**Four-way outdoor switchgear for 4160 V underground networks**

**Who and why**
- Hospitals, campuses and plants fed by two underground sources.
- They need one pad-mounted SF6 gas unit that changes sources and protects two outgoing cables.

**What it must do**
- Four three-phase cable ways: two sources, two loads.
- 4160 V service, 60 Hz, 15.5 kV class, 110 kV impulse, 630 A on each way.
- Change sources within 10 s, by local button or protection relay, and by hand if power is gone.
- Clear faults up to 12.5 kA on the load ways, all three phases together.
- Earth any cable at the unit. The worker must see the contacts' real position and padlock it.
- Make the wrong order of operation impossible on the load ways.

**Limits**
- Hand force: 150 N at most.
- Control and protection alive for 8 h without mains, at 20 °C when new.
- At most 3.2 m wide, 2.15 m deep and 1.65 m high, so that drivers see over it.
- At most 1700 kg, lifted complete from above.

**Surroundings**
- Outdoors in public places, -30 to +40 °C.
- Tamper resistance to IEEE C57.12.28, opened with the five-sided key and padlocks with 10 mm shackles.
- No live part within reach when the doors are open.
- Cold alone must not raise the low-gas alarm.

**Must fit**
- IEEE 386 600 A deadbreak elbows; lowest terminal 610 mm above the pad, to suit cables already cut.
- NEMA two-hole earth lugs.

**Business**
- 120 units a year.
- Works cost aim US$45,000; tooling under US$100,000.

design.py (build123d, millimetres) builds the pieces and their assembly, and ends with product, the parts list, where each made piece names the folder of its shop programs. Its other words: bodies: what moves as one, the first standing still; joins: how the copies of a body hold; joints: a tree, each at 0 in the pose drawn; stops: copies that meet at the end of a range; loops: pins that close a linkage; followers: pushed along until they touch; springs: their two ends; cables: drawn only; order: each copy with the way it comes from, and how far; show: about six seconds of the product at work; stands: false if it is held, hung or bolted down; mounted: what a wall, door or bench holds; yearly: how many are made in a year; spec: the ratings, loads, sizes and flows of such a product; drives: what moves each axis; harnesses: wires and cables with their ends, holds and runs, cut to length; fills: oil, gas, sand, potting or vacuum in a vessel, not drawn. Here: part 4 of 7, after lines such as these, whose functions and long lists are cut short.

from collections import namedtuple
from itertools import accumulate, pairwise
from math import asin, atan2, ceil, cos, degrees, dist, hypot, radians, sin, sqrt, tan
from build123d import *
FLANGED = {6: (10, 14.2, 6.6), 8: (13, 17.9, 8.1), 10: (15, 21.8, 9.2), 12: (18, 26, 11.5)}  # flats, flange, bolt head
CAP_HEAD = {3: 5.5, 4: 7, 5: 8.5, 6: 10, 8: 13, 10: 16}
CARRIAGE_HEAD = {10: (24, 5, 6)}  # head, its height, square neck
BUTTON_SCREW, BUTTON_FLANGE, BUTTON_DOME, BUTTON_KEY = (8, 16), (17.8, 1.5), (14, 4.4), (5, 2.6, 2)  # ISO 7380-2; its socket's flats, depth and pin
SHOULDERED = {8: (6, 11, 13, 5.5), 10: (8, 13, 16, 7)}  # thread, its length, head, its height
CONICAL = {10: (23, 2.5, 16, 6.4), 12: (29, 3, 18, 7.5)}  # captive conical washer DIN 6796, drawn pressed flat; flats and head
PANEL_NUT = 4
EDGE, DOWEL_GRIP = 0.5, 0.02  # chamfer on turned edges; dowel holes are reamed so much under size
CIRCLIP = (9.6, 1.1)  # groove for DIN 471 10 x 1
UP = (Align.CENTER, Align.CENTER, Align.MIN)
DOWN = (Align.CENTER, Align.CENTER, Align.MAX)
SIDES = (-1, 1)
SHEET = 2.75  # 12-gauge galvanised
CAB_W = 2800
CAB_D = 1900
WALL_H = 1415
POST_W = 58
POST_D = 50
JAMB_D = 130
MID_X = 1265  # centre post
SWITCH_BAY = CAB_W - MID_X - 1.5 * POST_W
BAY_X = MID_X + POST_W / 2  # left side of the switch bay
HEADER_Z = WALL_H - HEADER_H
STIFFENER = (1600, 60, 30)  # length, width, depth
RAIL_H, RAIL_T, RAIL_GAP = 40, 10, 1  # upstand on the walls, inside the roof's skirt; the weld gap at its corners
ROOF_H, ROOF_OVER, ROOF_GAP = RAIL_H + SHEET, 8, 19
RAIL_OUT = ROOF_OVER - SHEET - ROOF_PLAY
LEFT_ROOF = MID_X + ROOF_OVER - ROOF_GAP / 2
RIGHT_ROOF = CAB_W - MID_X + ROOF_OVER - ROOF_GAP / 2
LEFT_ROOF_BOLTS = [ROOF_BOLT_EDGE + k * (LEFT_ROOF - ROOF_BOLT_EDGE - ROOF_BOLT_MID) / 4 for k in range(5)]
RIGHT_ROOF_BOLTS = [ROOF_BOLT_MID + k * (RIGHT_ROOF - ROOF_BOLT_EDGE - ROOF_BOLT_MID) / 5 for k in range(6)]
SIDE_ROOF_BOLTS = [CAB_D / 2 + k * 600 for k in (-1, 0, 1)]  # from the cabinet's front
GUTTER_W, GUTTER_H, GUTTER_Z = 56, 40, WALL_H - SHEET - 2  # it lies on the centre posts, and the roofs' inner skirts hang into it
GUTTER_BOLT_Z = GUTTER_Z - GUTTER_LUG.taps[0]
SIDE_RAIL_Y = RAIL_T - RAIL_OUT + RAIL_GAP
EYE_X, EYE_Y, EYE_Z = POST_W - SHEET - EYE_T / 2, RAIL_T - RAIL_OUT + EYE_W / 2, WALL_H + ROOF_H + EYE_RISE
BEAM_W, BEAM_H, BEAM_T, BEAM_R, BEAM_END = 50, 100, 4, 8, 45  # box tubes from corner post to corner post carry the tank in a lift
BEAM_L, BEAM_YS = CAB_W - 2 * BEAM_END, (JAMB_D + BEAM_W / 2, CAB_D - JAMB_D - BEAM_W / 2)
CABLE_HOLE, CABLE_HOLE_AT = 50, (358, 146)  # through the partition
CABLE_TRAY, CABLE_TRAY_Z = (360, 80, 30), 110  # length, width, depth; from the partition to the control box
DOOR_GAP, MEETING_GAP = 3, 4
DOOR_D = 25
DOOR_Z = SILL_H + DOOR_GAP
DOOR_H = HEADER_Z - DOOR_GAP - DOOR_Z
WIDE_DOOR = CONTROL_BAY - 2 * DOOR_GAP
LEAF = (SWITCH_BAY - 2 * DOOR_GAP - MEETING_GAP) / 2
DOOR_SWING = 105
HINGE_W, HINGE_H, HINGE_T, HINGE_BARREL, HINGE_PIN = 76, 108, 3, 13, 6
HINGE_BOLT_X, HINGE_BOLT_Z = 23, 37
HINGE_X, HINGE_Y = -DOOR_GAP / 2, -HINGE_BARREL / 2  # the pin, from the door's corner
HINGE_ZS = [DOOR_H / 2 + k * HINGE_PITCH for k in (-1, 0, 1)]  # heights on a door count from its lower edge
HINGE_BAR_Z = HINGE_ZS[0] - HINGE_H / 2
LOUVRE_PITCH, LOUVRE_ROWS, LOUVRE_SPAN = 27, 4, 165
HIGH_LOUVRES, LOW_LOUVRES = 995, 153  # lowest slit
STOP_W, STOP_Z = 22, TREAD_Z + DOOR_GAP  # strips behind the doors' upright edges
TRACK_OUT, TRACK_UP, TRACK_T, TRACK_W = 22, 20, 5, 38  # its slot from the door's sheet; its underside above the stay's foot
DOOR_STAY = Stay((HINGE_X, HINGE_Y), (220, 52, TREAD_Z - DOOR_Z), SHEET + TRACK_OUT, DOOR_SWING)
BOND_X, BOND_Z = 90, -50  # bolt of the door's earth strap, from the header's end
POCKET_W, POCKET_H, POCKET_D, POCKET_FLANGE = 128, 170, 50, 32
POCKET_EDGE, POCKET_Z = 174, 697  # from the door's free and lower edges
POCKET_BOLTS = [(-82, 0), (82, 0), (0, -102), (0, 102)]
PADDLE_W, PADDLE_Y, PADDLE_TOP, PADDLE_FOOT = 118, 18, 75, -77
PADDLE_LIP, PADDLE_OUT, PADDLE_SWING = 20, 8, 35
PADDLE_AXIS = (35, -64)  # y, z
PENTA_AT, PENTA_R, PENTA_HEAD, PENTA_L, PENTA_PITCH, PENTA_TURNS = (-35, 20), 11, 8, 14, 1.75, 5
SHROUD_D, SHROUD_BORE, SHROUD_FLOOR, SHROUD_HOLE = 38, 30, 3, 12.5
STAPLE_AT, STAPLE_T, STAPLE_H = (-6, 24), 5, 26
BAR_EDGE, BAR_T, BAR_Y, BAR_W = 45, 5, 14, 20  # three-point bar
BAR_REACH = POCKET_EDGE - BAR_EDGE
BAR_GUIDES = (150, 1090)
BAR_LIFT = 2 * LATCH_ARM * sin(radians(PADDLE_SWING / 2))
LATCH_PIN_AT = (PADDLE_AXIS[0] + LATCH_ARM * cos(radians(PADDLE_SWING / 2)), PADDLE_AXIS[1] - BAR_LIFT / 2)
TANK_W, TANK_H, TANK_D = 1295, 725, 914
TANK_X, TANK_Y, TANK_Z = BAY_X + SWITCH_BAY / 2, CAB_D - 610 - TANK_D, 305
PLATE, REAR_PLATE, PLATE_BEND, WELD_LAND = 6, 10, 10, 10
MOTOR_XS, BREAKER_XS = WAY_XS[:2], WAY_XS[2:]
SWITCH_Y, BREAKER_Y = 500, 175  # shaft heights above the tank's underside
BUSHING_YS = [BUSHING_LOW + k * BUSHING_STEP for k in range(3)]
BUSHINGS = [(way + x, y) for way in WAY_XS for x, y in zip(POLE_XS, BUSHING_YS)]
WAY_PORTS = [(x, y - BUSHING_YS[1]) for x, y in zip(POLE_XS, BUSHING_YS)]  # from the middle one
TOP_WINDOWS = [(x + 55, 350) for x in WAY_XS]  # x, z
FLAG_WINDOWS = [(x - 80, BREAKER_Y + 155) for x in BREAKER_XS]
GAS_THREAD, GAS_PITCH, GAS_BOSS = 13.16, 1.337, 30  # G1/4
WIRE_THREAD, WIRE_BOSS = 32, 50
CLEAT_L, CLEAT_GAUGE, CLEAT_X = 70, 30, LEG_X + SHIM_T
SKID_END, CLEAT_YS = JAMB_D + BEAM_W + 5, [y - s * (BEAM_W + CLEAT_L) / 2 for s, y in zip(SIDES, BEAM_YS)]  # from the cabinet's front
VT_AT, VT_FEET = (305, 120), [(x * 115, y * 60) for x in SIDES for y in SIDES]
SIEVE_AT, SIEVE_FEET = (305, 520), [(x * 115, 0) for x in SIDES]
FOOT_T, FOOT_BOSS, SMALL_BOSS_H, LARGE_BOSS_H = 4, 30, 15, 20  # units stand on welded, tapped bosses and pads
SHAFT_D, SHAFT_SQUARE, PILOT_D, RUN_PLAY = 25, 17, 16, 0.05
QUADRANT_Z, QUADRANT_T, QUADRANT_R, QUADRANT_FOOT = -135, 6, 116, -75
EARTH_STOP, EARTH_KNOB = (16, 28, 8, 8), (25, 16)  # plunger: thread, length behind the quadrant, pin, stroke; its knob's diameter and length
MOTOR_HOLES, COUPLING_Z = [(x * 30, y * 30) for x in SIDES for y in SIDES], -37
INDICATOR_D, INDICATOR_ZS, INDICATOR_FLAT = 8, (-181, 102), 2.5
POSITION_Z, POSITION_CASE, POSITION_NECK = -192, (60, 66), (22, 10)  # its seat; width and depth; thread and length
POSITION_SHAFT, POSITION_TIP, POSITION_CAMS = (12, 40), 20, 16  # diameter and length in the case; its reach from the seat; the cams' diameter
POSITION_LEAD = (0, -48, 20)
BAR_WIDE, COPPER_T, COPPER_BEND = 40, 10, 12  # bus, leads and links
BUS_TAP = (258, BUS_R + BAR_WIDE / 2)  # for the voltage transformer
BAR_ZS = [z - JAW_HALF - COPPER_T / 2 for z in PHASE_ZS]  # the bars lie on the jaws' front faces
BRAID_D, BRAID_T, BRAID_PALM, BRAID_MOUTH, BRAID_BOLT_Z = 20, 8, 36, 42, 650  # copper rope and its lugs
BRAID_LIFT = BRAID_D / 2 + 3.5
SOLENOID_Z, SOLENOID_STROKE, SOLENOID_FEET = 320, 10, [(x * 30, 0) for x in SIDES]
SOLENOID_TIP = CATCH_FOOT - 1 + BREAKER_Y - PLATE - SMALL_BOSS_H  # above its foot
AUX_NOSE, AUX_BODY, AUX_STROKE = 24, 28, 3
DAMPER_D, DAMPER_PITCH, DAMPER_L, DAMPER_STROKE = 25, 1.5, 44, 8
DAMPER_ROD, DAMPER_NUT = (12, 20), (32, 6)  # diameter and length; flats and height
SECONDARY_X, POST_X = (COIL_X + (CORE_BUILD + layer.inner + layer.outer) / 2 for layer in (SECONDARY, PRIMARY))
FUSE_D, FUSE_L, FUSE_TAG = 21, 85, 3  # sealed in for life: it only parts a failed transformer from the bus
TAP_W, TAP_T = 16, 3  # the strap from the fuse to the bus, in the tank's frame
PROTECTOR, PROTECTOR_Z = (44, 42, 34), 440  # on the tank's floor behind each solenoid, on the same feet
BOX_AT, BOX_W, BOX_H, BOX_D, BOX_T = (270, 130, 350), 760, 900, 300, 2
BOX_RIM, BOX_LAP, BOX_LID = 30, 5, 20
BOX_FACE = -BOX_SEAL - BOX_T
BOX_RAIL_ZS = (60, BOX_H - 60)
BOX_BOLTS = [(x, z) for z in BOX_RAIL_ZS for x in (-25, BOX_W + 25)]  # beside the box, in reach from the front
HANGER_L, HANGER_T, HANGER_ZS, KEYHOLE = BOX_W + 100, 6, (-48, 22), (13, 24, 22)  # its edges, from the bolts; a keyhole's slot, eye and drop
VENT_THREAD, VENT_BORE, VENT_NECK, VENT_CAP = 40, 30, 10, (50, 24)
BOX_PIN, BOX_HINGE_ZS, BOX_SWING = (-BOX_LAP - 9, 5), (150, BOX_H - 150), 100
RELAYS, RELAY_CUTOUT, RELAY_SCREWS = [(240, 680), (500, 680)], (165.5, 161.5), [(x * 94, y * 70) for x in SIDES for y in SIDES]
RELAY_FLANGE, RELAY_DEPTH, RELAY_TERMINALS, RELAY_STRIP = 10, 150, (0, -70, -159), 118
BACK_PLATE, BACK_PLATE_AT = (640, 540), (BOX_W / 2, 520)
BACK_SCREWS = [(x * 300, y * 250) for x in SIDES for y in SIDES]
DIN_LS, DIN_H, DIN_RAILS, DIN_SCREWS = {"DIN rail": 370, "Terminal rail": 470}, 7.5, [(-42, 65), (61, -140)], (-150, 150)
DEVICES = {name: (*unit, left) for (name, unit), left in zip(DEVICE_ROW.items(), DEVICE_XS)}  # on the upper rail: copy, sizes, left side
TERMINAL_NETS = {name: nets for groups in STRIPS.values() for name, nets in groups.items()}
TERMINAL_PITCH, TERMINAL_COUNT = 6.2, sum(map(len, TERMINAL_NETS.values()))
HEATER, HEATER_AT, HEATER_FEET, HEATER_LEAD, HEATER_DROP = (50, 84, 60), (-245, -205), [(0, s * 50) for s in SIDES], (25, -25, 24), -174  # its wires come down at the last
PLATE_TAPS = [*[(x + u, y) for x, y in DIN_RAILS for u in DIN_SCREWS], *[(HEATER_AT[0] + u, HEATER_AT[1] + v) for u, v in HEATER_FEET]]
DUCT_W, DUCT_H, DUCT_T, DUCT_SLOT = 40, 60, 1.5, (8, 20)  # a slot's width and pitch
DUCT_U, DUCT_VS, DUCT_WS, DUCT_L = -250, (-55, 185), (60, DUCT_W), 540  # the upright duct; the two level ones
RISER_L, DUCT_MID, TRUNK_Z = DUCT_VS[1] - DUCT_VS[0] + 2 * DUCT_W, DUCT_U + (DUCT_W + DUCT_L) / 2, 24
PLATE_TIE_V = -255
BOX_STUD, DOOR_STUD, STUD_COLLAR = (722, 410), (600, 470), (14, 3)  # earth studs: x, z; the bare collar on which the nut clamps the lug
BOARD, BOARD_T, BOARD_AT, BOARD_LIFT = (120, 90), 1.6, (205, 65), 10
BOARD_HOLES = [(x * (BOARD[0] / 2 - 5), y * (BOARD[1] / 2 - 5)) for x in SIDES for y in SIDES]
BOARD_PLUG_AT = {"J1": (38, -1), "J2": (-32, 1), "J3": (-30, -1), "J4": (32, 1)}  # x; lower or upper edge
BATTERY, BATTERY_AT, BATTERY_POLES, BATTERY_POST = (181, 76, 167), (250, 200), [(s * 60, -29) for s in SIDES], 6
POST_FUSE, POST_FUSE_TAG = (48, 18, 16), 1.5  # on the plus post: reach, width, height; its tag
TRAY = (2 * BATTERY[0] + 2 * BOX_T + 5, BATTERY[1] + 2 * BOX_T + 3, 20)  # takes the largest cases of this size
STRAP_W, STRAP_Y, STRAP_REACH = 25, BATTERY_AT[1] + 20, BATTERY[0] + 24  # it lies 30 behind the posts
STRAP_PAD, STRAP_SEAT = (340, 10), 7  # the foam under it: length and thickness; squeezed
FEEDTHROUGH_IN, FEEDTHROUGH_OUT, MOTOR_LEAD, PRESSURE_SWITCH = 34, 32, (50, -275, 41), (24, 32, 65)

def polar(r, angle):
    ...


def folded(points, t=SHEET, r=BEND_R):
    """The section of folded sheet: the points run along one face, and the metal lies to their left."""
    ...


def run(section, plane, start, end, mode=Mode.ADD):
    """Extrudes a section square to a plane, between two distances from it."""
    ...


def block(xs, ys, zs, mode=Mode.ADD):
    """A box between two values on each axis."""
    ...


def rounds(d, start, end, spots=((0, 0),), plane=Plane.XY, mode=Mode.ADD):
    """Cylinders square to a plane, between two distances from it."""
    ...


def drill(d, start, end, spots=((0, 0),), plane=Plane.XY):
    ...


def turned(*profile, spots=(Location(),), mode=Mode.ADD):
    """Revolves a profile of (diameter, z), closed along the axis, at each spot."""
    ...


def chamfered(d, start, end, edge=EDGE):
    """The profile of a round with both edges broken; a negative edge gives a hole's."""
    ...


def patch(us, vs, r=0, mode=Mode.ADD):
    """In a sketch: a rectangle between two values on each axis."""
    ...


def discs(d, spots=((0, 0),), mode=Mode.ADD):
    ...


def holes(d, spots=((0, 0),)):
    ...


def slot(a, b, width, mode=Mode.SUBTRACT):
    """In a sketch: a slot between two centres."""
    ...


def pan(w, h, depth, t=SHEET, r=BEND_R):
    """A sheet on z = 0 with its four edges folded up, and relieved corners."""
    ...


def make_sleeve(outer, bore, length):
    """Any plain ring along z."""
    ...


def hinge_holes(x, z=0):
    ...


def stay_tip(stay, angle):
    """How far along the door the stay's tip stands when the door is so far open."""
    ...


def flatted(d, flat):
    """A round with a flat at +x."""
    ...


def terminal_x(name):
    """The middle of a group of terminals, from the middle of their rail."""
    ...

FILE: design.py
def duct_branches(number):
    """What is wired from the lower (0) or upper (1) duct: its place along the panel, and the side to which it lies."""
    word, side = (("foot", 1), ("top", -1))[number]
    branches = {f"{name} {word}": (DIN_RAILS[0][0] + left + device.w / 2, side) for name, (_, device, left) in DEVICES.items()}
    branches |= {plug: (BOARD_AT[0] + x, side) for plug, (x, edge) in BOARD_PLUG_AT.items() if edge == -side}
    if number == 0:
        branches |= {name: (DIN_RAILS[1][0] + terminal_x(name), -1) for name in TERMINAL_NETS}
        branches |= {"box earth": (BOX_STUD[0] - BACK_PLATE_AT[0], -1), "heater": (HEATER_DROP, -1)}
    return branches


def make_back_plate():
    with BuildPart() as plate:
        with BuildSketch():
            RectangleRounded(*BACK_PLATE, 6)
            holes(6.6, BACK_SCREWS)
            holes(5, PLATE_TAPS)
            holes(4.2, [(BOARD_AT[0] + u, BOARD_AT[1] + v) for u, v in BOARD_HOLES])
            with Locations((DIN_RAILS[1][0], PLATE_TIE_V)), GridLocations(2 * TERMINAL_PITCH, 0, 2 * ceil(TERMINAL_COUNT / 4), 1):
                SlotOverall(10, 4, rotation=90, mode=Mode.SUBTRACT)  # the cables are tied to the bridges between them
        extrude(amount=-SHEET)
    return plate.part


def make_battery_tray():
    return pan(*TRAY, BOX_T, BOX_T)


def make_battery_strap():
    """Dipped in insulating epoxy."""
    x, top = TRAY[0] / 2 + 0.5, BATTERY[2] + BOX_T + STRAP_SEAT
    with BuildPart() as strap:
        run(folded([(-STRAP_REACH - 12, 0), (-x, 0), (-x, top), (x, top), (x, 0), (STRAP_REACH + 12, 0)], BOX_T, BOX_T), Plane.XZ, -STRAP_W / 2, STRAP_W / 2)
        drill(10, 0, BOX_T, [(s * STRAP_REACH, 0) for s in SIDES])
    return strap.part


def make_strap_pad():
    with BuildPart() as pad:
        Box(STRAP_PAD[0], STRAP_W, STRAP_PAD[1], align=DOWN)
    return pad.part


def make_control_board():
    with BuildPart() as board:
        with BuildSketch():
            Rectangle(*BOARD)
            holes(3.2, BOARD_HOLES)
        extrude(amount=BOARD_T)
    return board.part


# ---------------------------------------------------------------- standard fasteners
def hexagon(flats, start, end, mode=Mode.ADD):
    with BuildSketch() as section:
        RegularPolygon(flats / 2, 6, major_radius=False)
    run(section.sketch, Plane.XY, start, end, mode)


def dome(d, foot, top, flat):
    """A head that is round from its rim at foot to its crown, which is flat so far across."""
    rise = top - foot
    sunk = ((d**2 - flat**2) / 4 - rise**2) / (2 * rise)  # the ball's centre under the rim
    with BuildPart() as head:
        with BuildSketch(Plane.XZ):
            discs(2 * hypot(d / 2, sunk), [(0, foot - sunk)])
            patch((0, d / 2), (0, top), mode=Mode.INTERSECT)
        revolve()
    add(head.part)


def make_carriage_bolt(d, length):
    head, height, neck = CARRIAGE_HEAD[d]
    with BuildPart() as bolt:
        dome(head, 1, height, 2)
        Box(d, d, neck, align=DOWN)
        rounds(d, -neck, -length)
    return bolt.part


def make_button_screw():
    """The pin in its socket keeps a common key out."""
    (d, length), (flange, lip), (head, height), (flats, depth, pin) = BUTTON_SCREW, BUTTON_FLANGE, BUTTON_DOME, BUTTON_KEY
    with BuildPart() as screw:
        rounds(flange, 0, lip)
        dome(head, lip, height, flats + 1.5)
        rounds(d, 0, -length)
        hexagon(flats, height - depth, height, Mode.SUBTRACT)
        rounds(pin, 0, height - EDGE)
    return screw.part


def make_flange_bolt(d, length):
    flats, flange, height = FLANGED[d]
    with BuildPart() as bolt:
        rounds(flange, 0, 1.5)
        hexagon(flats, 0, height)
        rounds(d, 0, -length)
    return bolt.part


def make_flange_nut(d):
    flats, flange, _ = FLANGED[d]
    with BuildPart() as nut:
        rounds(flange, 0, 1.5)
        hexagon(flats, 0, d)
        drill(d, 0, d)
    return nut.part


def make_contact_bolt(d, length):
    """For joints that carry current; its length counts from under the head."""
    washer, t, flats, head = CONICAL[d]
    with BuildPart() as bolt:
        rounds(washer, 0, t)
        hexagon(flats, t, t + head)
        rounds(d, 0, t - length)
    return bolt.part


def make_nut(d, flats, height, washer=None):
    with BuildPart() as nut:
        hexagon(flats, 0, height)
        if washer:
            rounds(washer[0], 0, washer[1])
        drill(d, 0, height)
    return nut.part


def make_cap_screw(d, length):
    with BuildPart() as screw:
        rounds(CAP_HEAD[d], 0, d)
        rounds(d, 0, -length)
        hexagon(0.8 * d, d / 2, d, Mode.SUBTRACT)
    return screw.part


def make_shoulder_screw(d, length):
    thread, thread_l, head, head_h = SHOULDERED[d]
    with BuildPart() as screw:
        rounds(thread, 0, -thread_l)
        rounds(d - 0.04, 0, length)
        rounds(head, length, length + head_h)
        hexagon(d / 2, length + head_h / 2, length + head_h, Mode.SUBTRACT)
    return screw.part


def make_weld_stud(d, length, head):
    """Its head or collar lies on z = 0."""
    with BuildPart() as weld_stud:
        rounds(head[0], 0, head[1])
        rounds(d, 0, length)
    return weld_stud.part


def make_terminal_screw():
    """Its head is sunk in an insulating cap."""
    with BuildPart() as screw:
        add(make_panel_part(14, 9, 5, 10))
        hexagon(4, 3, 9, Mode.SUBTRACT)
    return screw.part


def make_pin(d, length):
    """Plungers and solder pins, from z = 0 up; threaded rod has a negative length."""
    with BuildPart() as pin:
        rounds(d, 0, length)
    return pin.part


def make_dowel(d, length):
    with BuildPart() as dowel:
        turned(*chamfered(d, 0, length, d / 20))
    return dowel.part


def make_circlip():
    with BuildPart() as clip:
        with BuildSketch():
            discs(12.6, [(-0.3, 0)])
            patch((3, 8), (-3.6, 3.6), 1)
            holes(CIRCLIP[0])
            patch((0, 8), (-0.5, 0.5), mode=Mode.SUBTRACT)
            holes(1.5, [(6.3, s * 2) for s in SIDES])
        extrude(amount=1)
    return clip.part


def make_e_clip(groove=8, outside=16, t=1):
    with BuildPart() as clip:
        with BuildSketch():
            Circle(outside / 2)
            holes(groove)
            patch((0, outside / 2), (-7 / 16 * groove, 7 / 16 * groove), mode=Mode.SUBTRACT)
        extrude(amount=t)
    return clip.part


def make_countersunk_screw(d, length):
    with BuildPart() as screw:
        Cone(d / 2, 1.12 * d, 0.62 * d, align=DOWN)
        rounds(d, 0, -length)
        hexagon(0.62 * d, -0.4 * d, 0, Mode.SUBTRACT)
    return screw.part


def make_hex_bolt(d, length, flats, height):
    with BuildPart() as bolt:
        hexagon(flats, 0, height)
        rounds(d, 0, -length)
    return bolt.part


def make_bush(bore, outer, length, flange, lip):
    """The flange seats on z = 0, the sleeve points to -z."""
    with BuildPart() as bush:
        rounds(flange, 0, lip)
        rounds(outer, 0, lip - length)
        drill(bore, lip, lip - length)
    return bush.part


def make_o_ring(bore, cord):
    with BuildPart() as ring:
        Torus((bore + cord) / 2, cord / 2)
    return ring.part


# ---------------------------------------------------------------- bought units
def make_motor_case():
    """Worm gearbox 050, whose side seats on z = 0, with a 24 V planetary gear motor below it."""
    with BuildPart() as case:
        with BuildSketch():
            patch((-60, 84), (-60, 60), 14)
        extrude(amount=82)
        for d, start, end in ((80, 60, 80), (62, 80, 145), (70, 145, 260), (16, 260, -MOTOR_LEAD[1])):  # flange, gear, motor, gland
            rounds(d, start, end, [MOTOR_LEAD[::2]], Plane.XZ)
        drill(35.2, 0, 82)
        drill(8, 0, 16, MOTOR_HOLES)
    return case.part


def make_motor_sleeve():
    pin = COUPLING_Z - QUADRANT_Z
    with BuildPart() as sleeve:
        rounds(35, 1, pin + 12)
        drill(SHAFT_D, 0, pin + 12)
        drill(8.1, -20, 20, [(0, pin)], Plane.XZ)
    return sleeve.part


def make_earth_stop_case():
    """Its thread fills the quadrant's hole, and its lock nut seats on z = 0."""
    d, length, pin, _ = EARTH_STOP
    with BuildPart() as case:
        rounds(d, -QUADRANT_T, length)
        hexagon(24, 0, 8)
        drill(pin + 0.1, -QUADRANT_T, length)
    return case.part


def make_earth_stop_pin():
    """With its knob, which is pulled toward the tank."""
    (_, length, d, stroke), (knob, knob_l) = EARTH_STOP, EARTH_KNOB
    with BuildPart() as pin:
        rounds(d, -QUADRANT_T - stroke, length)
        rounds(knob, length, length + knob_l)
    return pin.part


def make_coupling_screw():
    """One from each side; they are taken out to work the switch by hand."""
    with BuildPart() as screw:
        rounds(8, 0, -12)
        rounds(14, 0, 14)
        rounds(32, 14, 24)
        drill(9, 14, 24, [polar(17, 60 * k) for k in range(6)])
    return screw.part


def make_braid_lug():
    """The palm lies on z = 0, the barrel points to +y."""
    with BuildPart() as lug:
        with BuildSketch():
            patch((-BRAID_PALM / 2, BRAID_PALM / 2), (-BRAID_PALM / 2, BRAID_MOUTH - 12), 6)
            holes(10.5)
        extrude(amount=BRAID_T)
        rounds(BRAID_D + 6, 24 - BRAID_MOUTH, -BRAID_MOUTH, [(0, BRAID_LIFT)], Plane.XZ)
    return lug.part


def unit_foot(w, h, spots, d):
    with BuildSketch() as foot:
        RectangleRounded(w, h, 6)
        holes(d, spots)
    run(foot.sketch, Plane.XY, 0, FOOT_T)


def make_solenoid_case():
    with BuildPart() as case:
        unit_foot(78, 42, SOLENOID_FEET, 6.6)
        rounds(40, 0, SOLENOID_TIP - 8)
        drill(6.2, 20, SOLENOID_TIP)
    return case.part


def make_protector():
    """A varistor and a thermal switch across each current transformer, so that an open circuit stays under 50 V."""
    with BuildPart() as protector:
        unit_foot(78, 42, SOLENOID_FEET, 6.6)
        with BuildSketch():
            RectangleRounded(*PROTECTOR[:2], 3)
        extrude(amount=PROTECTOR[2])
    return protector.part


def make_primary_fuse():
    """Its tags lie on z = 0."""
    with BuildPart() as fuse:
        with BuildSketch():
            SlotCenterToCenter(2 * POST_X, TAP_W)
            holes(6.6, [(s * POST_X, 0) for s in SIDES])
        extrude(amount=FUSE_TAG)
        for s in SIDES:
            for d, start in ((FUSE_D - 1, 0), (FUSE_D, FUSE_L / 2 - 16)):  # body, cap
                rounds(d, s * start, s * FUSE_L / 2, [(0, FUSE_TAG / 2)], Plane.YZ)
    return fuse.part


def make_sieve():
    with BuildPart() as sieve:
        unit_foot(256, 120, SIEVE_FEET, 6.6)
        with BuildSketch():
            RectangleRounded(200, 116, 20)
        extrude(amount=40)
    return sieve.part


def make_gas_fitting(flats, d, length):
    """Fill valve and pressure switch: a G1/4 stud under a hexagon and a round body."""
    with BuildPart() as fitting:
        rounds(GAS_THREAD, 0, -11)
        hexagon(flats, 0, 8)
        rounds(d, 8, length)
        fillet(fitting.edges().sort_by(Axis.Z)[-1], 1.5)
        drill(3, -11, 4)
    return fitting.part


def make_gauge():
    with BuildPart() as gauge:
        add(make_gas_fitting(22, 62, 35.5))  # its shoulder covers the 20.6 bonded seal of a G1/4 port
        drill(56, 31, 36)
        with Locations((0, 0, 31)):
            with PolarLocations(23, 11, -45, 270, endpoint=True):
                Box(5, 1, 1, mode=Mode.SUBTRACT)  # scale
            block((-1, 1), (-6, 19), (0, 1))  # pointer
    return gauge.part


def make_feedthrough():
    with BuildPart() as feedthrough:
        rounds(WIRE_THREAD, 0, -16)
        rounds(26, -16, -FEEDTHROUGH_IN)
        hexagon(41, 0, 10)
        rounds(23, 10, FEEDTHROUGH_OUT)  # socket M23
        drill(20, FEEDTHROUGH_OUT - 1, FEEDTHROUGH_OUT)
    return feedthrough.part

def make_damper_case():
    """Brakes the carriage before its stops, so that the bottles' contacts neither overtravel nor rebound."""
    with BuildPart() as case:
        rounds(DAMPER_D, 0, -DAMPER_L)
        drill(DAMPER_ROD[0] + 0.1, 0, -DAMPER_ROD[1])
    return case.part


def make_aux_case():
    with BuildPart() as case:
        rounds(12, -AUX_BODY, AUX_NOSE)
        hexagon(17, -5, 0)
        drill(5.1, AUX_NOSE - 10, AUX_NOSE)
    return case.part


def make_position_case():
    """A rotary cam switch; it seats on z = 0, and its neck passes the bracket."""
    (w, depth), (neck, neck_l), (shaft, shaft_l) = POSITION_CASE, POSITION_NECK, POSITION_SHAFT
    with BuildPart() as case:
        with BuildSketch():
            RectangleRounded(w, w, 8)
        extrude(amount=depth)
        chamfer(case.edges().group_by(Axis.Z)[-1], 3)
        rounds(neck, 0, -neck_l)
        rounds(15, 0, -POSITION_LEAD[1], [POSITION_LEAD[::2]], Plane.XZ)  # gland
        drill(shaft + 0.1, -neck_l, 0)
        drill(POSITION_CAMS + 0.1, 0, shaft_l)
    return case.part


def make_position_shaft():
    """Its socket takes the indicator rod."""
    d, length = POSITION_SHAFT
    with BuildPart() as shaft:
        rounds(d, -POSITION_TIP, 0)
        rounds(POSITION_CAMS, 0, length)
        run(flatted(INDICATOR_D + 0.2, INDICATOR_FLAT + 0.1), Plane.XY, -POSITION_TIP, POSITION_Z - INDICATOR_ZS[0] + 1, Mode.SUBTRACT)
    return shaft.part


def make_grommet():
    with BuildPart() as grommet:
        rounds(CABLE_HOLE + 6, -4, SHEET + 4)
        drill(CABLE_HOLE - 10, -4, SHEET + 4)
        chamfer(grommet.edges().filter_by(GeomType.CIRCLE), 1.5)
        add(make_sleeve(CABLE_HOLE + 10, CABLE_HOLE, SHEET), mode=Mode.SUBTRACT)
    return grommet.part


def make_box_hinge(fixed):
    """Weld-on hinge about z."""
    with BuildPart() as half:
        if fixed:
            rounds(16, -40, 0)
            rounds(8, 0, 30)
            block((-3, 3), (0, 36), (-40, -6))
            block((0, -BOX_PIN[0]), (20, 36), (-40, -6))
        else:
            rounds(16, 0, 40)
            block((0, -BOX_PIN[0] - BOX_LAP), (-5, 5), (8, 40))
            drill(8.2, 0, 32)
    return half.part


def make_panel_part(head, head_h, neck, length, bore=0):
    """Buttons, glands and lock housings: a head on z = 0 and a threaded neck through the sheet."""
    with BuildPart() as part:
        rounds(head, 0, head_h)
        fillet(part.edges().sort_by(Axis.Z)[-1], 2)
        rounds(neck, 0, -length)
        if bore:
            drill(bore, head_h, -length)
    return part.part


def make_cable_gland(bore):
    return make_panel_part(26, 26, 20, 10, bore)


def make_vent():
    """A cap with six screened windows."""
    cap, height = VENT_CAP
    with BuildPart() as vent:
        add(make_panel_part(cap, height, VENT_THREAD, VENT_NECK))
        drill(VENT_BORE, -VENT_NECK, height - 4)
        for angle in (0, 60, 120):
            drill(12, -cap, cap, [(0, height / 2)], Plane.XZ.rotated((0, 0, angle)))
    return vent.part


def make_heater():
    (w, h, depth), (_, foot) = HEATER, HEATER_FEET[1]
    with BuildPart() as heater:
        unit_foot(w, 2 * foot + 14, HEATER_FEET, 5.5)
        Box(w, h, depth, align=UP)
        with Locations((0, 0, depth)), GridLocations(8, 0, 5, 1):
            Box(4, h, depth / 3, align=DOWN, mode=Mode.SUBTRACT)  # ribs
    return heater.part


def make_post_fuse():
    """Its tag lies on the post, under the terminal screw."""
    reach, w, h = POST_FUSE
    with BuildPart() as fuse:
        with BuildSketch():
            slot((0, 0), (-reach / 2, 0), 12, Mode.ADD)
            holes(5.3)
        extrude(amount=POST_FUSE_TAG)
        block((-reach, -w / 2), (-w / 2, w / 2), (0, h))
    return fuse.part


def make_panel_nut(d, flats):
    with BuildPart() as nut:
        hexagon(flats, 0, PANEL_NUT)
        drill(d, 0, PANEL_NUT)
    return nut.part


def make_lock_tongue():
    grip = BOX_FACE - BOX_T
    with BuildPart() as tongue:
        rounds(13.8, 5, grip)
        with BuildSketch(Plane.YZ.offset(-10)):  # its ramps draw the door onto the gasket
            Polygon((-11, grip - 4), (11, grip - 4), (11, grip - 3), (3, grip), (-3, grip), (-11, grip - 3), align=None)
        extrude(amount=48)
        block((-7, 7), (-1, 1), (2, 5), Mode.SUBTRACT)
    return tongue.part


def make_relay():
    with BuildPart() as relay:
        with BuildSketch():
            RectangleRounded(206, 177, 6)
        extrude(amount=RELAY_FLANGE)
        drill(5, 0, RELAY_FLANGE - 1, RELAY_SCREWS)
        with BuildSketch():
            RectangleRounded(172, 177, 6)
        extrude(amount=45)
        Box(RELAY_CUTOUT[0] - 1, RELAY_CUTOUT[1] - 1, RELAY_DEPTH, align=DOWN)
        block((-RELAY_STRIP / 2, RELAY_STRIP / 2), (RELAY_TERMINALS[1], RELAY_TERMINALS[1] + 15), (-RELAY_DEPTH, RELAY_TERMINALS[2] - 9))
        block((-60, 60), (25, 65), (44, 45), Mode.SUBTRACT)  # display
        rounds(14, 45, 47, [(x, y) for x in (-45, -15, 15, 45) for y in (-15, -50)])  # keys
    return relay.part


def make_din_rail(length):  # hat 35 x 7.5 to IEC 60715
    ends = (-length / 2, length / 2)
    with BuildPart() as rail:
        block(ends, (-13.5, 13.5), (0, DIN_H))
        block(ends, (-17.5, 17.5), (DIN_H - 1, DIN_H))
        block(ends, (-12.5, 12.5), (1, DIN_H), Mode.SUBTRACT)
        drill(5.3, 0, 1, [(x, 0) for x in DIN_SCREWS])
    return rail.part


def make_din_device(device):
    """The floor of its DIN foot lies on z = 0. Each shoulder has a row of openings for the screwdriver."""
    w, h, depth, nose, shoulder, _, poles = device
    with BuildPart() as case:
        block((0, w), (-h / 2, h / 2), (-5.5, shoulder))
        block((0, w), (-nose / 2, nose / 2), (0, depth))
        block((0, w), (-16, 16), (-5.5, 0), Mode.SUBTRACT)
        block((0, w), (-17.6, 17.6), (-1.2, 0), Mode.SUBTRACT)
        with Locations((w / 2, 0, shoulder)), GridLocations(w / poles, h - 12, poles, 2):
            Box(4, 4, 4, align=DOWN, mode=Mode.SUBTRACT)
    return case.part


def make_duct(length, width, gaps, gap_w):
    """With its cover on. Fingers are broken out at the gaps, each (x, side), where wires leave."""
    slot_w, pitch = DUCT_SLOT
    fingers = [(k * pitch - length / 2, side) for k in range(1, length // pitch) for side in SIDES]
    with BuildPart() as duct:
        Box(length, width, DUCT_H, align=UP)
        block((-length, length), (DUCT_T - width / 2, width / 2 - DUCT_T), (DUCT_T, DUCT_H - DUCT_T), Mode.SUBTRACT)
        with Locations((0, 0, DUCT_H / 2)):
            with GridLocations(pitch, 0, length // pitch, 1):
                Box(slot_w, DUCT_W, DUCT_H - 14, mode=Mode.SUBTRACT)
            with Locations(*[(x, side * width / 2) for x, side in fingers if any(s == side and 2 * abs(x - at) < gap_w + pitch - slot_w for at, s in gaps)]):
                Box(pitch, 2 * DUCT_T, DUCT_H - 14, mode=Mode.SUBTRACT)
    return duct.part


def make_level_duct(number):
    return make_duct(DUCT_L, DUCT_WS[number], [(u - DUCT_MID, side) for u, side in duct_branches(number).values()], 14)


def make_upright_duct():
    return make_duct(RISER_L, DUCT_W, [(v - sum(DUCT_VS) / 2, -1) for v in DUCT_VS], DUCT_W)


def make_battery():
    with BuildPart() as battery:
        Box(*BATTERY, align=UP)
        chamfer(battery.edges().group_by(Axis.Z)[0], 2)
        rounds(12, 0, BATTERY[2] + BATTERY_POST, BATTERY_POLES)
        drill(5, BATTERY[2] - BATTERY_POST, BATTERY[2] + BATTERY_POST, BATTERY_POLES)
    return battery.part


# ---------------------------------------------------------------- placing: each copy gets its place, body and step of the order together
PLACES, BODIES = {}, {"frame": []}
ORDER, JOINS, JOINTS, STOPS, LOOPS, FOLLOWERS, SPRINGS, CABLES, DRIVES = ([] for _ in range(9))
X, Y, Z = Vector(1, 0, 0), Vector(0, 1, 0), Vector(0, 0, 1)


def on(point, z_dir, x_dir=None):
    return Plane(point, x_dir=x_dir, z_dir=z_dir).location


def spot(frame, *point):
    return [round(v, 3) for v in (frame * Pos(*point)).position]


def heading(frame, way):
    return [round(v, 6) for v in (frame * Pos(way)).position - frame.position]


def place(piece, at, body="frame"):
    PLACES.setdefault(piece, []).append(at)
    copy = f"{piece}-{len(PLACES[piece])}"
    BODIES.setdefault(body, []).append(copy)
    return copy


def last(piece):
    return f"{piece}-{len(PLACES[piece])}"


def put(steps, copies, frame, *moves):
    """A step of the order; the moves lead from the copies' place outward, in the frame."""
    if len(moves) == 1:
        steps.append({"put": copies, "from": heading(frame, moves[0].normalized()), "travel": round(moves[0].length, 1)})
    else:
        steps.append({"put": copies, "path": [heading(frame, move) for move in moves]})


def fit(steps, piece, frame, spots, *moves, body="frame", **joined):
    """Places copies at spots of a frame and puts them in one step. joined: weld=[copies], press=[copies] and so on."""
    copies = [place(piece, frame * at, body) for at in spots]
    put(steps, copies, frame, *moves)
    JOINS.extend([copy, other, kind] for kind, others in joined.items() for other in others for copy in copies)
    return copies


def fasten(steps, piece, frame, spots, travel=40, body="frame", then=(), **joined):
    """Screws, nuts and pins come in along their own axis; then: the rest of their way out."""
    return fit(steps, piece, frame, spots, Vector(heading(spots[0], Z)) * travel, *then, body=body, **joined)


def bolt_up(steps, bolt, nut, frame, spots, grip, body="frame", bolt_way=(), nut_way=()):
    fasten(steps, bolt, frame, spots, grip + 22, body, bolt_way)
    for at in spots:
        fasten(steps, nut, frame, [at * Location((0, 0, -grip), (180, 0, 0))], 22 if "M10" in nut else 13, body, nut_way)


def group(steps, name, parts, frame, *moves):
    steps.append({"group": name, "steps": parts})
    put(steps, [f"@{name}"], frame, *moves)


def joint(name, kind, fixed, moves, frame, at, axis, ends, **more):
    JOINTS.append({"name": name, "type": kind, "on": fixed, "moves": moves, "at": spot(frame, *at), "axis": heading(frame, axis), "range": ends, **more})


def stop(name, at, a, b):
    STOPS.append({"joint": name, "at": at, "between": [a, b]})


FRONT = Location()
REAR = Location((CAB_W, CAB_D, 0), (0, 0, 180))  # the rear wall, seen from behind
EAVES = Pos(0, 0, WALL_H + RAIL_H / 2)  # the level of the roofs' screws
GROMMET = on((MID_X - POST_W / 2, *CABLE_HOLE_AT), X)


def outward(x, y, z):
    return on((x, y, z), -Y, X)


def stay_foot(stay, hand=1):
    return Vector(hand * stay.pivot[0], *stay.pivot[1:])


def track_seat(stay, hand=1):
    return on((0, stay.track_y, stay.pivot[2] + TRACK_UP + TRACK_T / 2), Z * hand, X * hand)


def fit_stay(steps, door, frame, stay, hand, track, way_out):
    body, pivot = f"{door} stay", stay_foot(stay, hand)
    tip = Vector(hand * stay_tip(stay, 0), stay.track_y, pivot.Z)
    rod = fit(steps, "Door stay", frame, [on(pivot, Z, tip - pivot)], Z * 40, Y * way_out, body=body)
    joint(body, "hinge", "frame", body, frame, pivot, -Z * hand, [0, 140], lifts_off=True)
    LOOPS.append({"between": [door, body], "type": "slot", "at": spot(frame, *(tip + Z * (TRACK_UP + TRACK_T / 2))), "axis": [0, 0, 1], "along": heading(frame, X)})
    stop(door, stay.swing, track, rod[0])


def build_shell():
    """The cabinet's weldment, stitch-welded from inside."""
    s = []
    low, side = Pos(POST_W, 0, 0), Pos(0, 0, HEADER_Z)
    front_left = fit(s, "Left corner post", FRONT, [Pos()], Z * 100)
    control_sill = fit(s, "Control sill", FRONT, [low], -Y * 200, weld=front_left)
    control_header = fit(s, "Control header", FRONT, [low * side], -Y * 200, weld=front_left)
    front_mid = fit(s, "Front centre post", FRONT, [Pos(MID_X, 0, 0)], X * 100, weld=control_sill + control_header)
    front_sill = fit(s, "Switch sill", FRONT, [Pos(BAY_X, 0, 0)], -Y * 200, weld=front_mid)
    front_header = fit(s, "Switch header", FRONT, [Pos(BAY_X, 0, 0) * side], -Y * 200, weld=front_mid)
    front_right = fit(s, "Right corner post", FRONT, [Pos(CAB_W, 0, 0)], X * 100, weld=front_sill + front_header)
    right_wall, left_wall = on((CAB_W, POST_D, 0), Z, Y), on((0, CAB_D - POST_D, 0), Z, -Y)
    mid_wall = on((MID_X - POST_W / 2 + SHEET, POST_D, 0), Z, Y)
    right = fit(s, "Side panel", right_wall, [Pos()], -Y * 100, weld=front_right)
    left = fit(s, "Side panel", left_wall, [Pos()], -Y * 100, weld=front_left)
    rails = []
    for z in BOX_RAIL_ZS:
        rails += fit(s, "Box rail", BOX, [Pos(SHEET - BOX_AT[0], BOX_D + HANGER_T, z - STIFFENER[1] / 2)], X * 60, weld=left)
        fasten(s, "Foot boss M10", BOX, [on((x, BOX_D + HANGER_T + SHEET, z), Y) for x, _ in BOX_BOLTS[:2]], weld=rails[-1:])
    partition = fit(s, "Partition", mid_wall, [Pos()], X * 2000, weld=front_mid + rails)
    fit(s, "Cable tray", FRONT, [on((MID_X - POST_W / 2, CABLE_HOLE_AT[0] - CABLE_TRAY[1] / 2, CABLE_TRAY_Z), Y, -X)], -X * 60, weld=partition)
    fasten(s, "Grommet", FRONT, [GROMMET], snap=partition)
    rear_right = fit(s, "Left corner post", REAR, [Pos()], -Y * 200, weld=right)
    rear_sill = fit(s, "Switch sill", REAR, [low], -Y * 200, weld=rear_right)
    rear_header = fit(s, "Switch header", REAR, [low * side], -Y * 200, weld=rear_right)
    rear_mid = fit(s, "Rear centre post", REAR, [Pos(CAB_W - MID_X, 0, 0)], -Y * 200, weld=rear_sill + rear_header + partition)
    rear = fit(s, "Rear panel", REAR, [Pos(CAB_W - MID_X + POST_W / 2, 0, 0)], -Y * 200, weld=rear_mid)
    rear_left = fit(s, "Plain corner post", REAR, [Pos(CAB_W, 0, 0)], -Y * 200, weld=rear + left)
    for wall, panel in ((right_wall, right), (left_wall, left), (mid_wall, partition)):
        fit(s, "Stiffener", wall, [Pos((CAB_D - STIFFENER[0]) / 2 - POST_D, SHEET, (WALL_H - STIFFENER[1]) / 2)], Y * 100, weld=panel)
    for y, cleat_y, posts in zip(BEAM_YS, CLEAT_YS, (front_left + front_right, rear_left + rear_right)):
        beam = fit(s, "Base beam", FRONT, [on((BEAM_END, y, BEAM_H / 2), X, Y)], -Z * 150, weld=posts + partition)
        fit(s, "Cleat", FRONT, [on((TANK_X + x * CLEAT_X, cleat_y, BEAM_R), -Y * x, X * x) for x in SIDES], Z * 150, weld=beam)
    lugs = []
    for wall, x in ((FRONT, MID_X), (REAR, CAB_W - MID_X)):
        lugs += fit(s, "Gutter lug", wall, [on((x, SHEET, GUTTER_Z), X, -Z)], Z * 100)
        fasten(s, "Button screw M8x16", wall, [outward(x, 0, GUTTER_BOLT_Z)])
    gutter = fit(s, "Gutter", FRONT, [Pos(MID_X, 0, GUTTER_Z)], Z * 200, weld=lugs)
    for rail, x, eye_x, tops, posts in (("Left roof rail", -RAIL_OUT, EYE_X, (control_header, rear), (front_left, rear_left)),
                                        ("Right roof rail", MID_X + GUTTER_W / 2, CAB_W - EYE_X, (front_header, rear_header), (front_right, rear_right))):
        for y, eye_y, turn, top, post in zip((-RAIL_OUT, CAB_D + RAIL_OUT), (EYE_Y, CAB_D - EYE_Y), (0, 180), tops, posts):
            bar = fit(s, rail, EAVES, [Location((x, y, 0), (turn, 0, 0))], Z * 200, weld=top + post + gutter)
            fit(s, "Lifting eye", FRONT, [on((eye_x, eye_y, EYE_Z), X, Y)], Z * 200, weld=post + bar)
    for wall, panel in ((right_wall, right), (left_wall, left)):
        fit(s, "Side roof rail", EAVES * wall, [Pos(SIDE_RAIL_Y - POST_D, -RAIL_OUT)], Z * 200, weld=panel)
    fit(s, "Strike strip", FRONT, [Location((MID_X - POST_W / 2, DOOR_D + SHEET, STOP_Z), (0, 0, 180))], -Y * 100, weld=front_mid)
    for (name, (_, frame, hand, *_)), post, sill in zip(DOORS.items(), (front_left, front_mid, front_right, rear_right, rear_mid), (control_sill, front_sill, front_sill, rear_sill, rear_sill)):
        fit(s, "Stop strip", frame, [Pos(-hand * DOOR_GAP - (STOP_W if hand < 0 else 0), DOOR_D, STOP_Z - DOOR_Z)], -Y * 100, weld=post)
        fit(s, "Stay socket", frame, [Pos(stay_foot(DOOR_STAY, hand))], Z * 50, weld=sill)
        fit(s, "Hinge bar", frame, [on((hand * (HINGE_X - HINGE_BOLT_X), SHEET, HINGE_BAR_Z), -X, Z)], Y * JAMB_D, X * hand * 100, weld=post)
        SILLS[name] = sill[0]
    return s


def fit_roofs():
    """They lie on the rails, and are screwed to them from outside."""
    for side, name, x, width, bolts in ((-1, "Left", -ROOF_OVER, LEFT_ROOF, LEFT_ROOF_BOLTS), (1, "Right", MID_X + ROOF_GAP / 2, RIGHT_ROOF, RIGHT_ROOF_BOLTS)):
        s, frame = [], Pos(x, 0, WALL_H)
        fit(ORDER, f"{name} eave seal", FRONT, PLACES[f"{name} roof rail"][:1], Z * 100, glue=[f"{name} roof rail-1", f"{name} roof rail-2", f"Side roof rail-{1 if side > 0 else 2}"])
        roof = fit(s, f"{name} roof", frame, [Pos(0, -ROOF_OVER, 0)], Z * 100)
        fit(s, "Stiffener", frame, [on((k * width / 3 + STIFFENER[1] / 2, (CAB_D - STIFFENER[0]) / 2, RAIL_H), -X, Y) for k in (1, 2)], -Z * 100, weld=roof)
        group(ORDER, f"{name.lower()} roof", s, frame, Z * 200)
        for y, way in ((-ROOF_OVER, -Y), (CAB_D + ROOF_OVER, Y)):
            fasten(ORDER, "Button screw M8x16", EAVES, [on((x + b, y, 0), way, X) for b in bolts])
        fasten(ORDER, "Button screw M8x16", EAVES, [on((CAB_W / 2 + side * (CAB_W / 2 + ROOF_OVER), y, 0), X * side, Y) for y in SIDE_ROOF_BOLTS])


def fit_latch(steps, last_steps, name, door_frame, hand, width, door):
    """Paddle, five-sided bolt and three-point bar; the door's free edge lies toward hand."""
    frame = door_frame * Pos(hand * (width - POCKET_EDGE), 0, POCKET_Z)
    paddle_body, bar_body, bolt_body = f"{name} paddle", f"{name} bar", f"{name} bolt"
    edge, s = X * hand, []
    pocket = fit(s, "Handle pocket", frame, [Pos()], Y * 100, body=name)
    boss = fit(s, "Bolt boss", frame, [outward(PENTA_AT[0], POCKET_D, PENTA_AT[1])], -Y * 60, body=name, weld=pocket)
    fit(s, "Padlock staple", frame, [on((STAPLE_AT[0], POCKET_D, STAPLE_AT[1]), X, -Y)], -Y * 60, body=name, weld=pocket)
    p = []
    paddle = fit(p, "Paddle", frame, [Pos()], -Y * 60, body=paddle_body)
    shroud = fit(p, "Bolt shroud", frame, [outward(PENTA_AT[0], PADDLE_Y, PENTA_AT[1])], -Y * 60, body=paddle_body, weld=paddle)
    group(s, paddle_body, p, frame, -Y * 80)
    p, crank_x = [], hand * (BAR_REACH - BAR_T / 2 - 5)
    shaft = fit(p, "Latch shaft", frame, [on((0, *PADDLE_AXIS), edge, Y)], edge * 50, body=paddle_body)
    crank = fit(p, "Latch crank", frame, [on((crank_x, *PADDLE_AXIS), X, Y)], edge * 30, body=paddle_body, weld=shaft)
    group(s, f"{name} crank", p, frame, edge * 220)
    for side in SIDES:
        fit(s, "Shaft clip", frame, [on((side * (POCKET_W / 2 + SHEET + 0.25), *PADDLE_AXIS), X * side, -Y)], Y * 30, body=paddle_body)
    group(steps, f"{name} pocket", s, frame, Y * 80)
    bolt_up(steps, "Button screw M8x16", "Nut M8", frame, [outward(x, 0, z) for x, z in POCKET_BOLTS], 2 * SHEET, name)
    bar = fit(ORDER, "Latch bar", frame, [on((hand * BAR_REACH, 0, -POCKET_Z), X, Y)], Z * 15, -Y * 150, body=bar_body)  # hung in its keepers before the door comes
    guides = fasten(last_steps, "Shoulder screw 8x6", door_frame, bar_guides(hand, width), 20, name, [Y * 70])
    fit(last_steps, "Dowel 8x16", frame, [on((crank_x - hand * 4, *LATCH_PIN_AT), edge)], -edge * 18, body=paddle_body, press=crank)
    fasten(last_steps, "Penta bolt", frame, [outward(PENTA_AT[0], PADDLE_Y - SHROUD_FLOOR, PENTA_AT[1])], 50, bolt_body)
    undone = {bolt_body: 360 * PENTA_TURNS}
    joint(paddle_body, "hinge", name, paddle_body, frame, (0, *PADDLE_AXIS), X, [0, PADDLE_SWING], after=undone, holds_by="hand")
    joint(bolt_body, "screw", name, bolt_body, frame, (PENTA_AT[0], PADDLE_Y, PENTA_AT[1]), -Y, [0, undone[bolt_body]], pitch=PENTA_PITCH, comes_out=True)
    joint(bar_body, "slide", name, bar_body, frame, (hand * BAR_REACH, BAR_Y, 0), Z, [0, round(BAR_LIFT, 2)])
    LOOPS.append({"between": [bar_body, paddle_body], "type": "slot", "at": spot(frame, hand * BAR_REACH, *LATCH_PIN_AT), "axis": heading(frame, X), "along": heading(frame, Y)})
    stop(paddle_body, 0, paddle[0], boss[0])
    stop(paddle_body, PADDLE_SWING, bar[0], guides[0])


def bar_guides(hand, width):
    return [on((hand * (width - BAR_EDGE + BAR_T / 2 + 0.5), BAR_Y, z), -X * hand, Y) for z in BAR_GUIDES]


def unlatched(name):
    return {f"{name} bolt": 360 * PENTA_TURNS, f"{name} paddle": PADDLE_SWING}


def fit_door(name, piece, frame, hand, width, louvre_z, held_by):
    s, last_steps, side = [], [], "Left" if hand > 0 else "Right"
    door = fit(s, piece, frame, [Pos()], -Y * 100, body=name)
    fit(s, "Louvre baffle", frame, [Pos(hand * width / 2, SHEET, louvre_z - LOUVRE_PITCH)], Y * 60, body=name, weld=door)
    track = fit(s, "Stay track", frame, [track_seat(DOOR_STAY, hand)], Y * 60, body=name, weld=door)
    if held_by:
        fit(s, "Meeting strip", frame, [Pos(width, DOOR_D, STOP_Z - DOOR_Z)], Y * 60, body=name, weld=door)
    else:
        fit(s, "Bar lug", frame, bar_guides(hand, width), Y * 60, body=name, weld=door)
    joint(name, "hinge", "frame", name, frame, (hand * HINGE_X, HINGE_Y, DOOR_H / 2), -Z * hand, [0, DOOR_SWING],
          after={**unlatched(held_by), held_by: DOOR_SWING} if held_by else unlatched(name), holds_by="hand")
    if not held_by:
        fit_latch(s, last_steps, name, frame, hand, width, door)
    group(ORDER, name, s, frame, -Y * 150)
    pins = [Pos(hand * HINGE_X, HINGE_Y, z) for z in HINGE_ZS]
    for pin in pins:
        put(ORDER, [place(f"{side} hinge post leaf", frame * pin), place(f"{side} hinge door leaf", frame * pin, name)], frame, -Y * 40)
    on_post, on_door = ([outward(x, -HINGE_T, z) for x, z in hinge_holes(hand * (HINGE_X + leaf * HINGE_BOLT_X))] for leaf in SIDES)
    fasten(ORDER, "Button screw M8x16", frame, on_post)
    bolt_up(ORDER, "Button screw M8x16", "Nut M8", frame, on_door, HINGE_T + SHEET, name, nut_way=[X * hand * 30, Y * 100])
    hinge_nut = last("Nut M8")
    ORDER.extend(last_steps)
    stop(name, 0, door[0], SILLS[name])
    fit_stay(ORDER, name, frame, DOOR_STAY, hand, track[0], 500 if width == WIDE_DOOR else 70)
    bolt_up(ORDER, "Bolt M6x16", "Nut M6", frame, [on((hand * (BOND_X - DOOR_GAP), DOOR_D + SHEET, HEADER_Z + BOND_Z - DOOR_Z), Y, X)], SHEET, nut_way=[-Y, -Z * 40, Y * 100])
    BONDS[name] = hinge_nut, last("Bolt M6x16")


# Each door: piece, hinged lower corner, hand (1: hinged on the left), width, louvres
DOORS = {
    "control door": ("Control door", Pos(POST_W + DOOR_GAP, 0, DOOR_Z), 1, WIDE_DOOR, HIGH_LOUVRES, None),
    "front left door": ("Left door", Pos(BAY_X + DOOR_GAP, 0, DOOR_Z), 1, LEAF, HIGH_LOUVRES, "front right door"),
    "front right door": ("Right door", Pos(BAY_X + SWITCH_BAY - DOOR_GAP, 0, DOOR_Z), -1, LEAF, LOW_LOUVRES, None),
    "rear left door": ("Left door", REAR * Pos(POST_W + DOOR_GAP, 0, DOOR_Z), 1, LEAF, HIGH_LOUVRES, "rear right door"),
    "rear right door": ("Right door", REAR * Pos(POST_W + SWITCH_BAY - DOOR_GAP, 0, DOOR_Z), -1, LEAF, LOW_LOUVRES, None),
}
SILLS, BONDS, RING_BLOCKS, GLANDS, VT_BOLTS, STAR_EARTHS = {}, {}, {}, [], [], []

TANK = on((TANK_X, TANK_Y, TANK_Z), Y, -X)
BOX = Pos(*BOX_AT)
PANEL = BOX * outward(BACK_PLATE_AT[0], BOX_D - BOX_T - SMALL_BOSS_H - SHEET, BACK_PLATE_AT[1])
LOCK_BODIES = ("lower box lock", "upper box lock")  # unlocked at 0, as the door is hung


def forward(x, y, z):
    """In the tank: points to the front wall."""
    return on((x, y, z), -Z, -X)


def upright(x, y, z):
    return on((x, y, z), Y, X)


def spots_on(frame, spots, z=0):
    return [frame * Pos(u, v, z) for u, v in spots]


def spring(copy, frame, fixed, start, moving, end):
    SPRINGS.append({"copy": copy, "from": [fixed, spot(frame, *start)], "to": [moving, spot(frame, *end)]})


BUSHING_PORTS = [Pos(x, y, TANK_D) for x, y in BUSHINGS]
SENSING_PORTS = BUSHING_PORTS[:6]
FLAG_PORTS = [on((x, y, 0), -Z, Y) for x, y in FLAG_WINDOWS]
LID_PORTS = [on((x, TANK_H, z), Y, Z) for x, z in TOP_WINDOWS]
CT_SEATS = [on((x, BUSHING_YS[1], TANK_D - REAR_PLATE - LARGE_BOSS_H), -Z, WAY_PORTS[0]) for x in BREAKER_XS]
SOLENOID_SEATS, PROTECTOR_SEATS = ([upright(x, PLATE + SMALL_BOSS_H, z) for x in BREAKER_XS] for z in (SOLENOID_Z, PROTECTOR_Z))
VT_SEAT = upright(VT_AT[0], PLATE + LARGE_BOSS_H, VT_AT[1])
TAP_SEAT = forward(BUS_TAP[0], SWITCH_Y + BUS_TAP[1], BAR_ZS[1] - COPPER_T / 2 - TAP_T)
SIEVE_SEAT = upright(SIEVE_AT[0], PLATE + SMALL_BOSS_H, SIEVE_AT[1])


def all_spots(seats, spots, z=0):
    return [at for seat in seats for at in spots_on(seat, spots, z)]
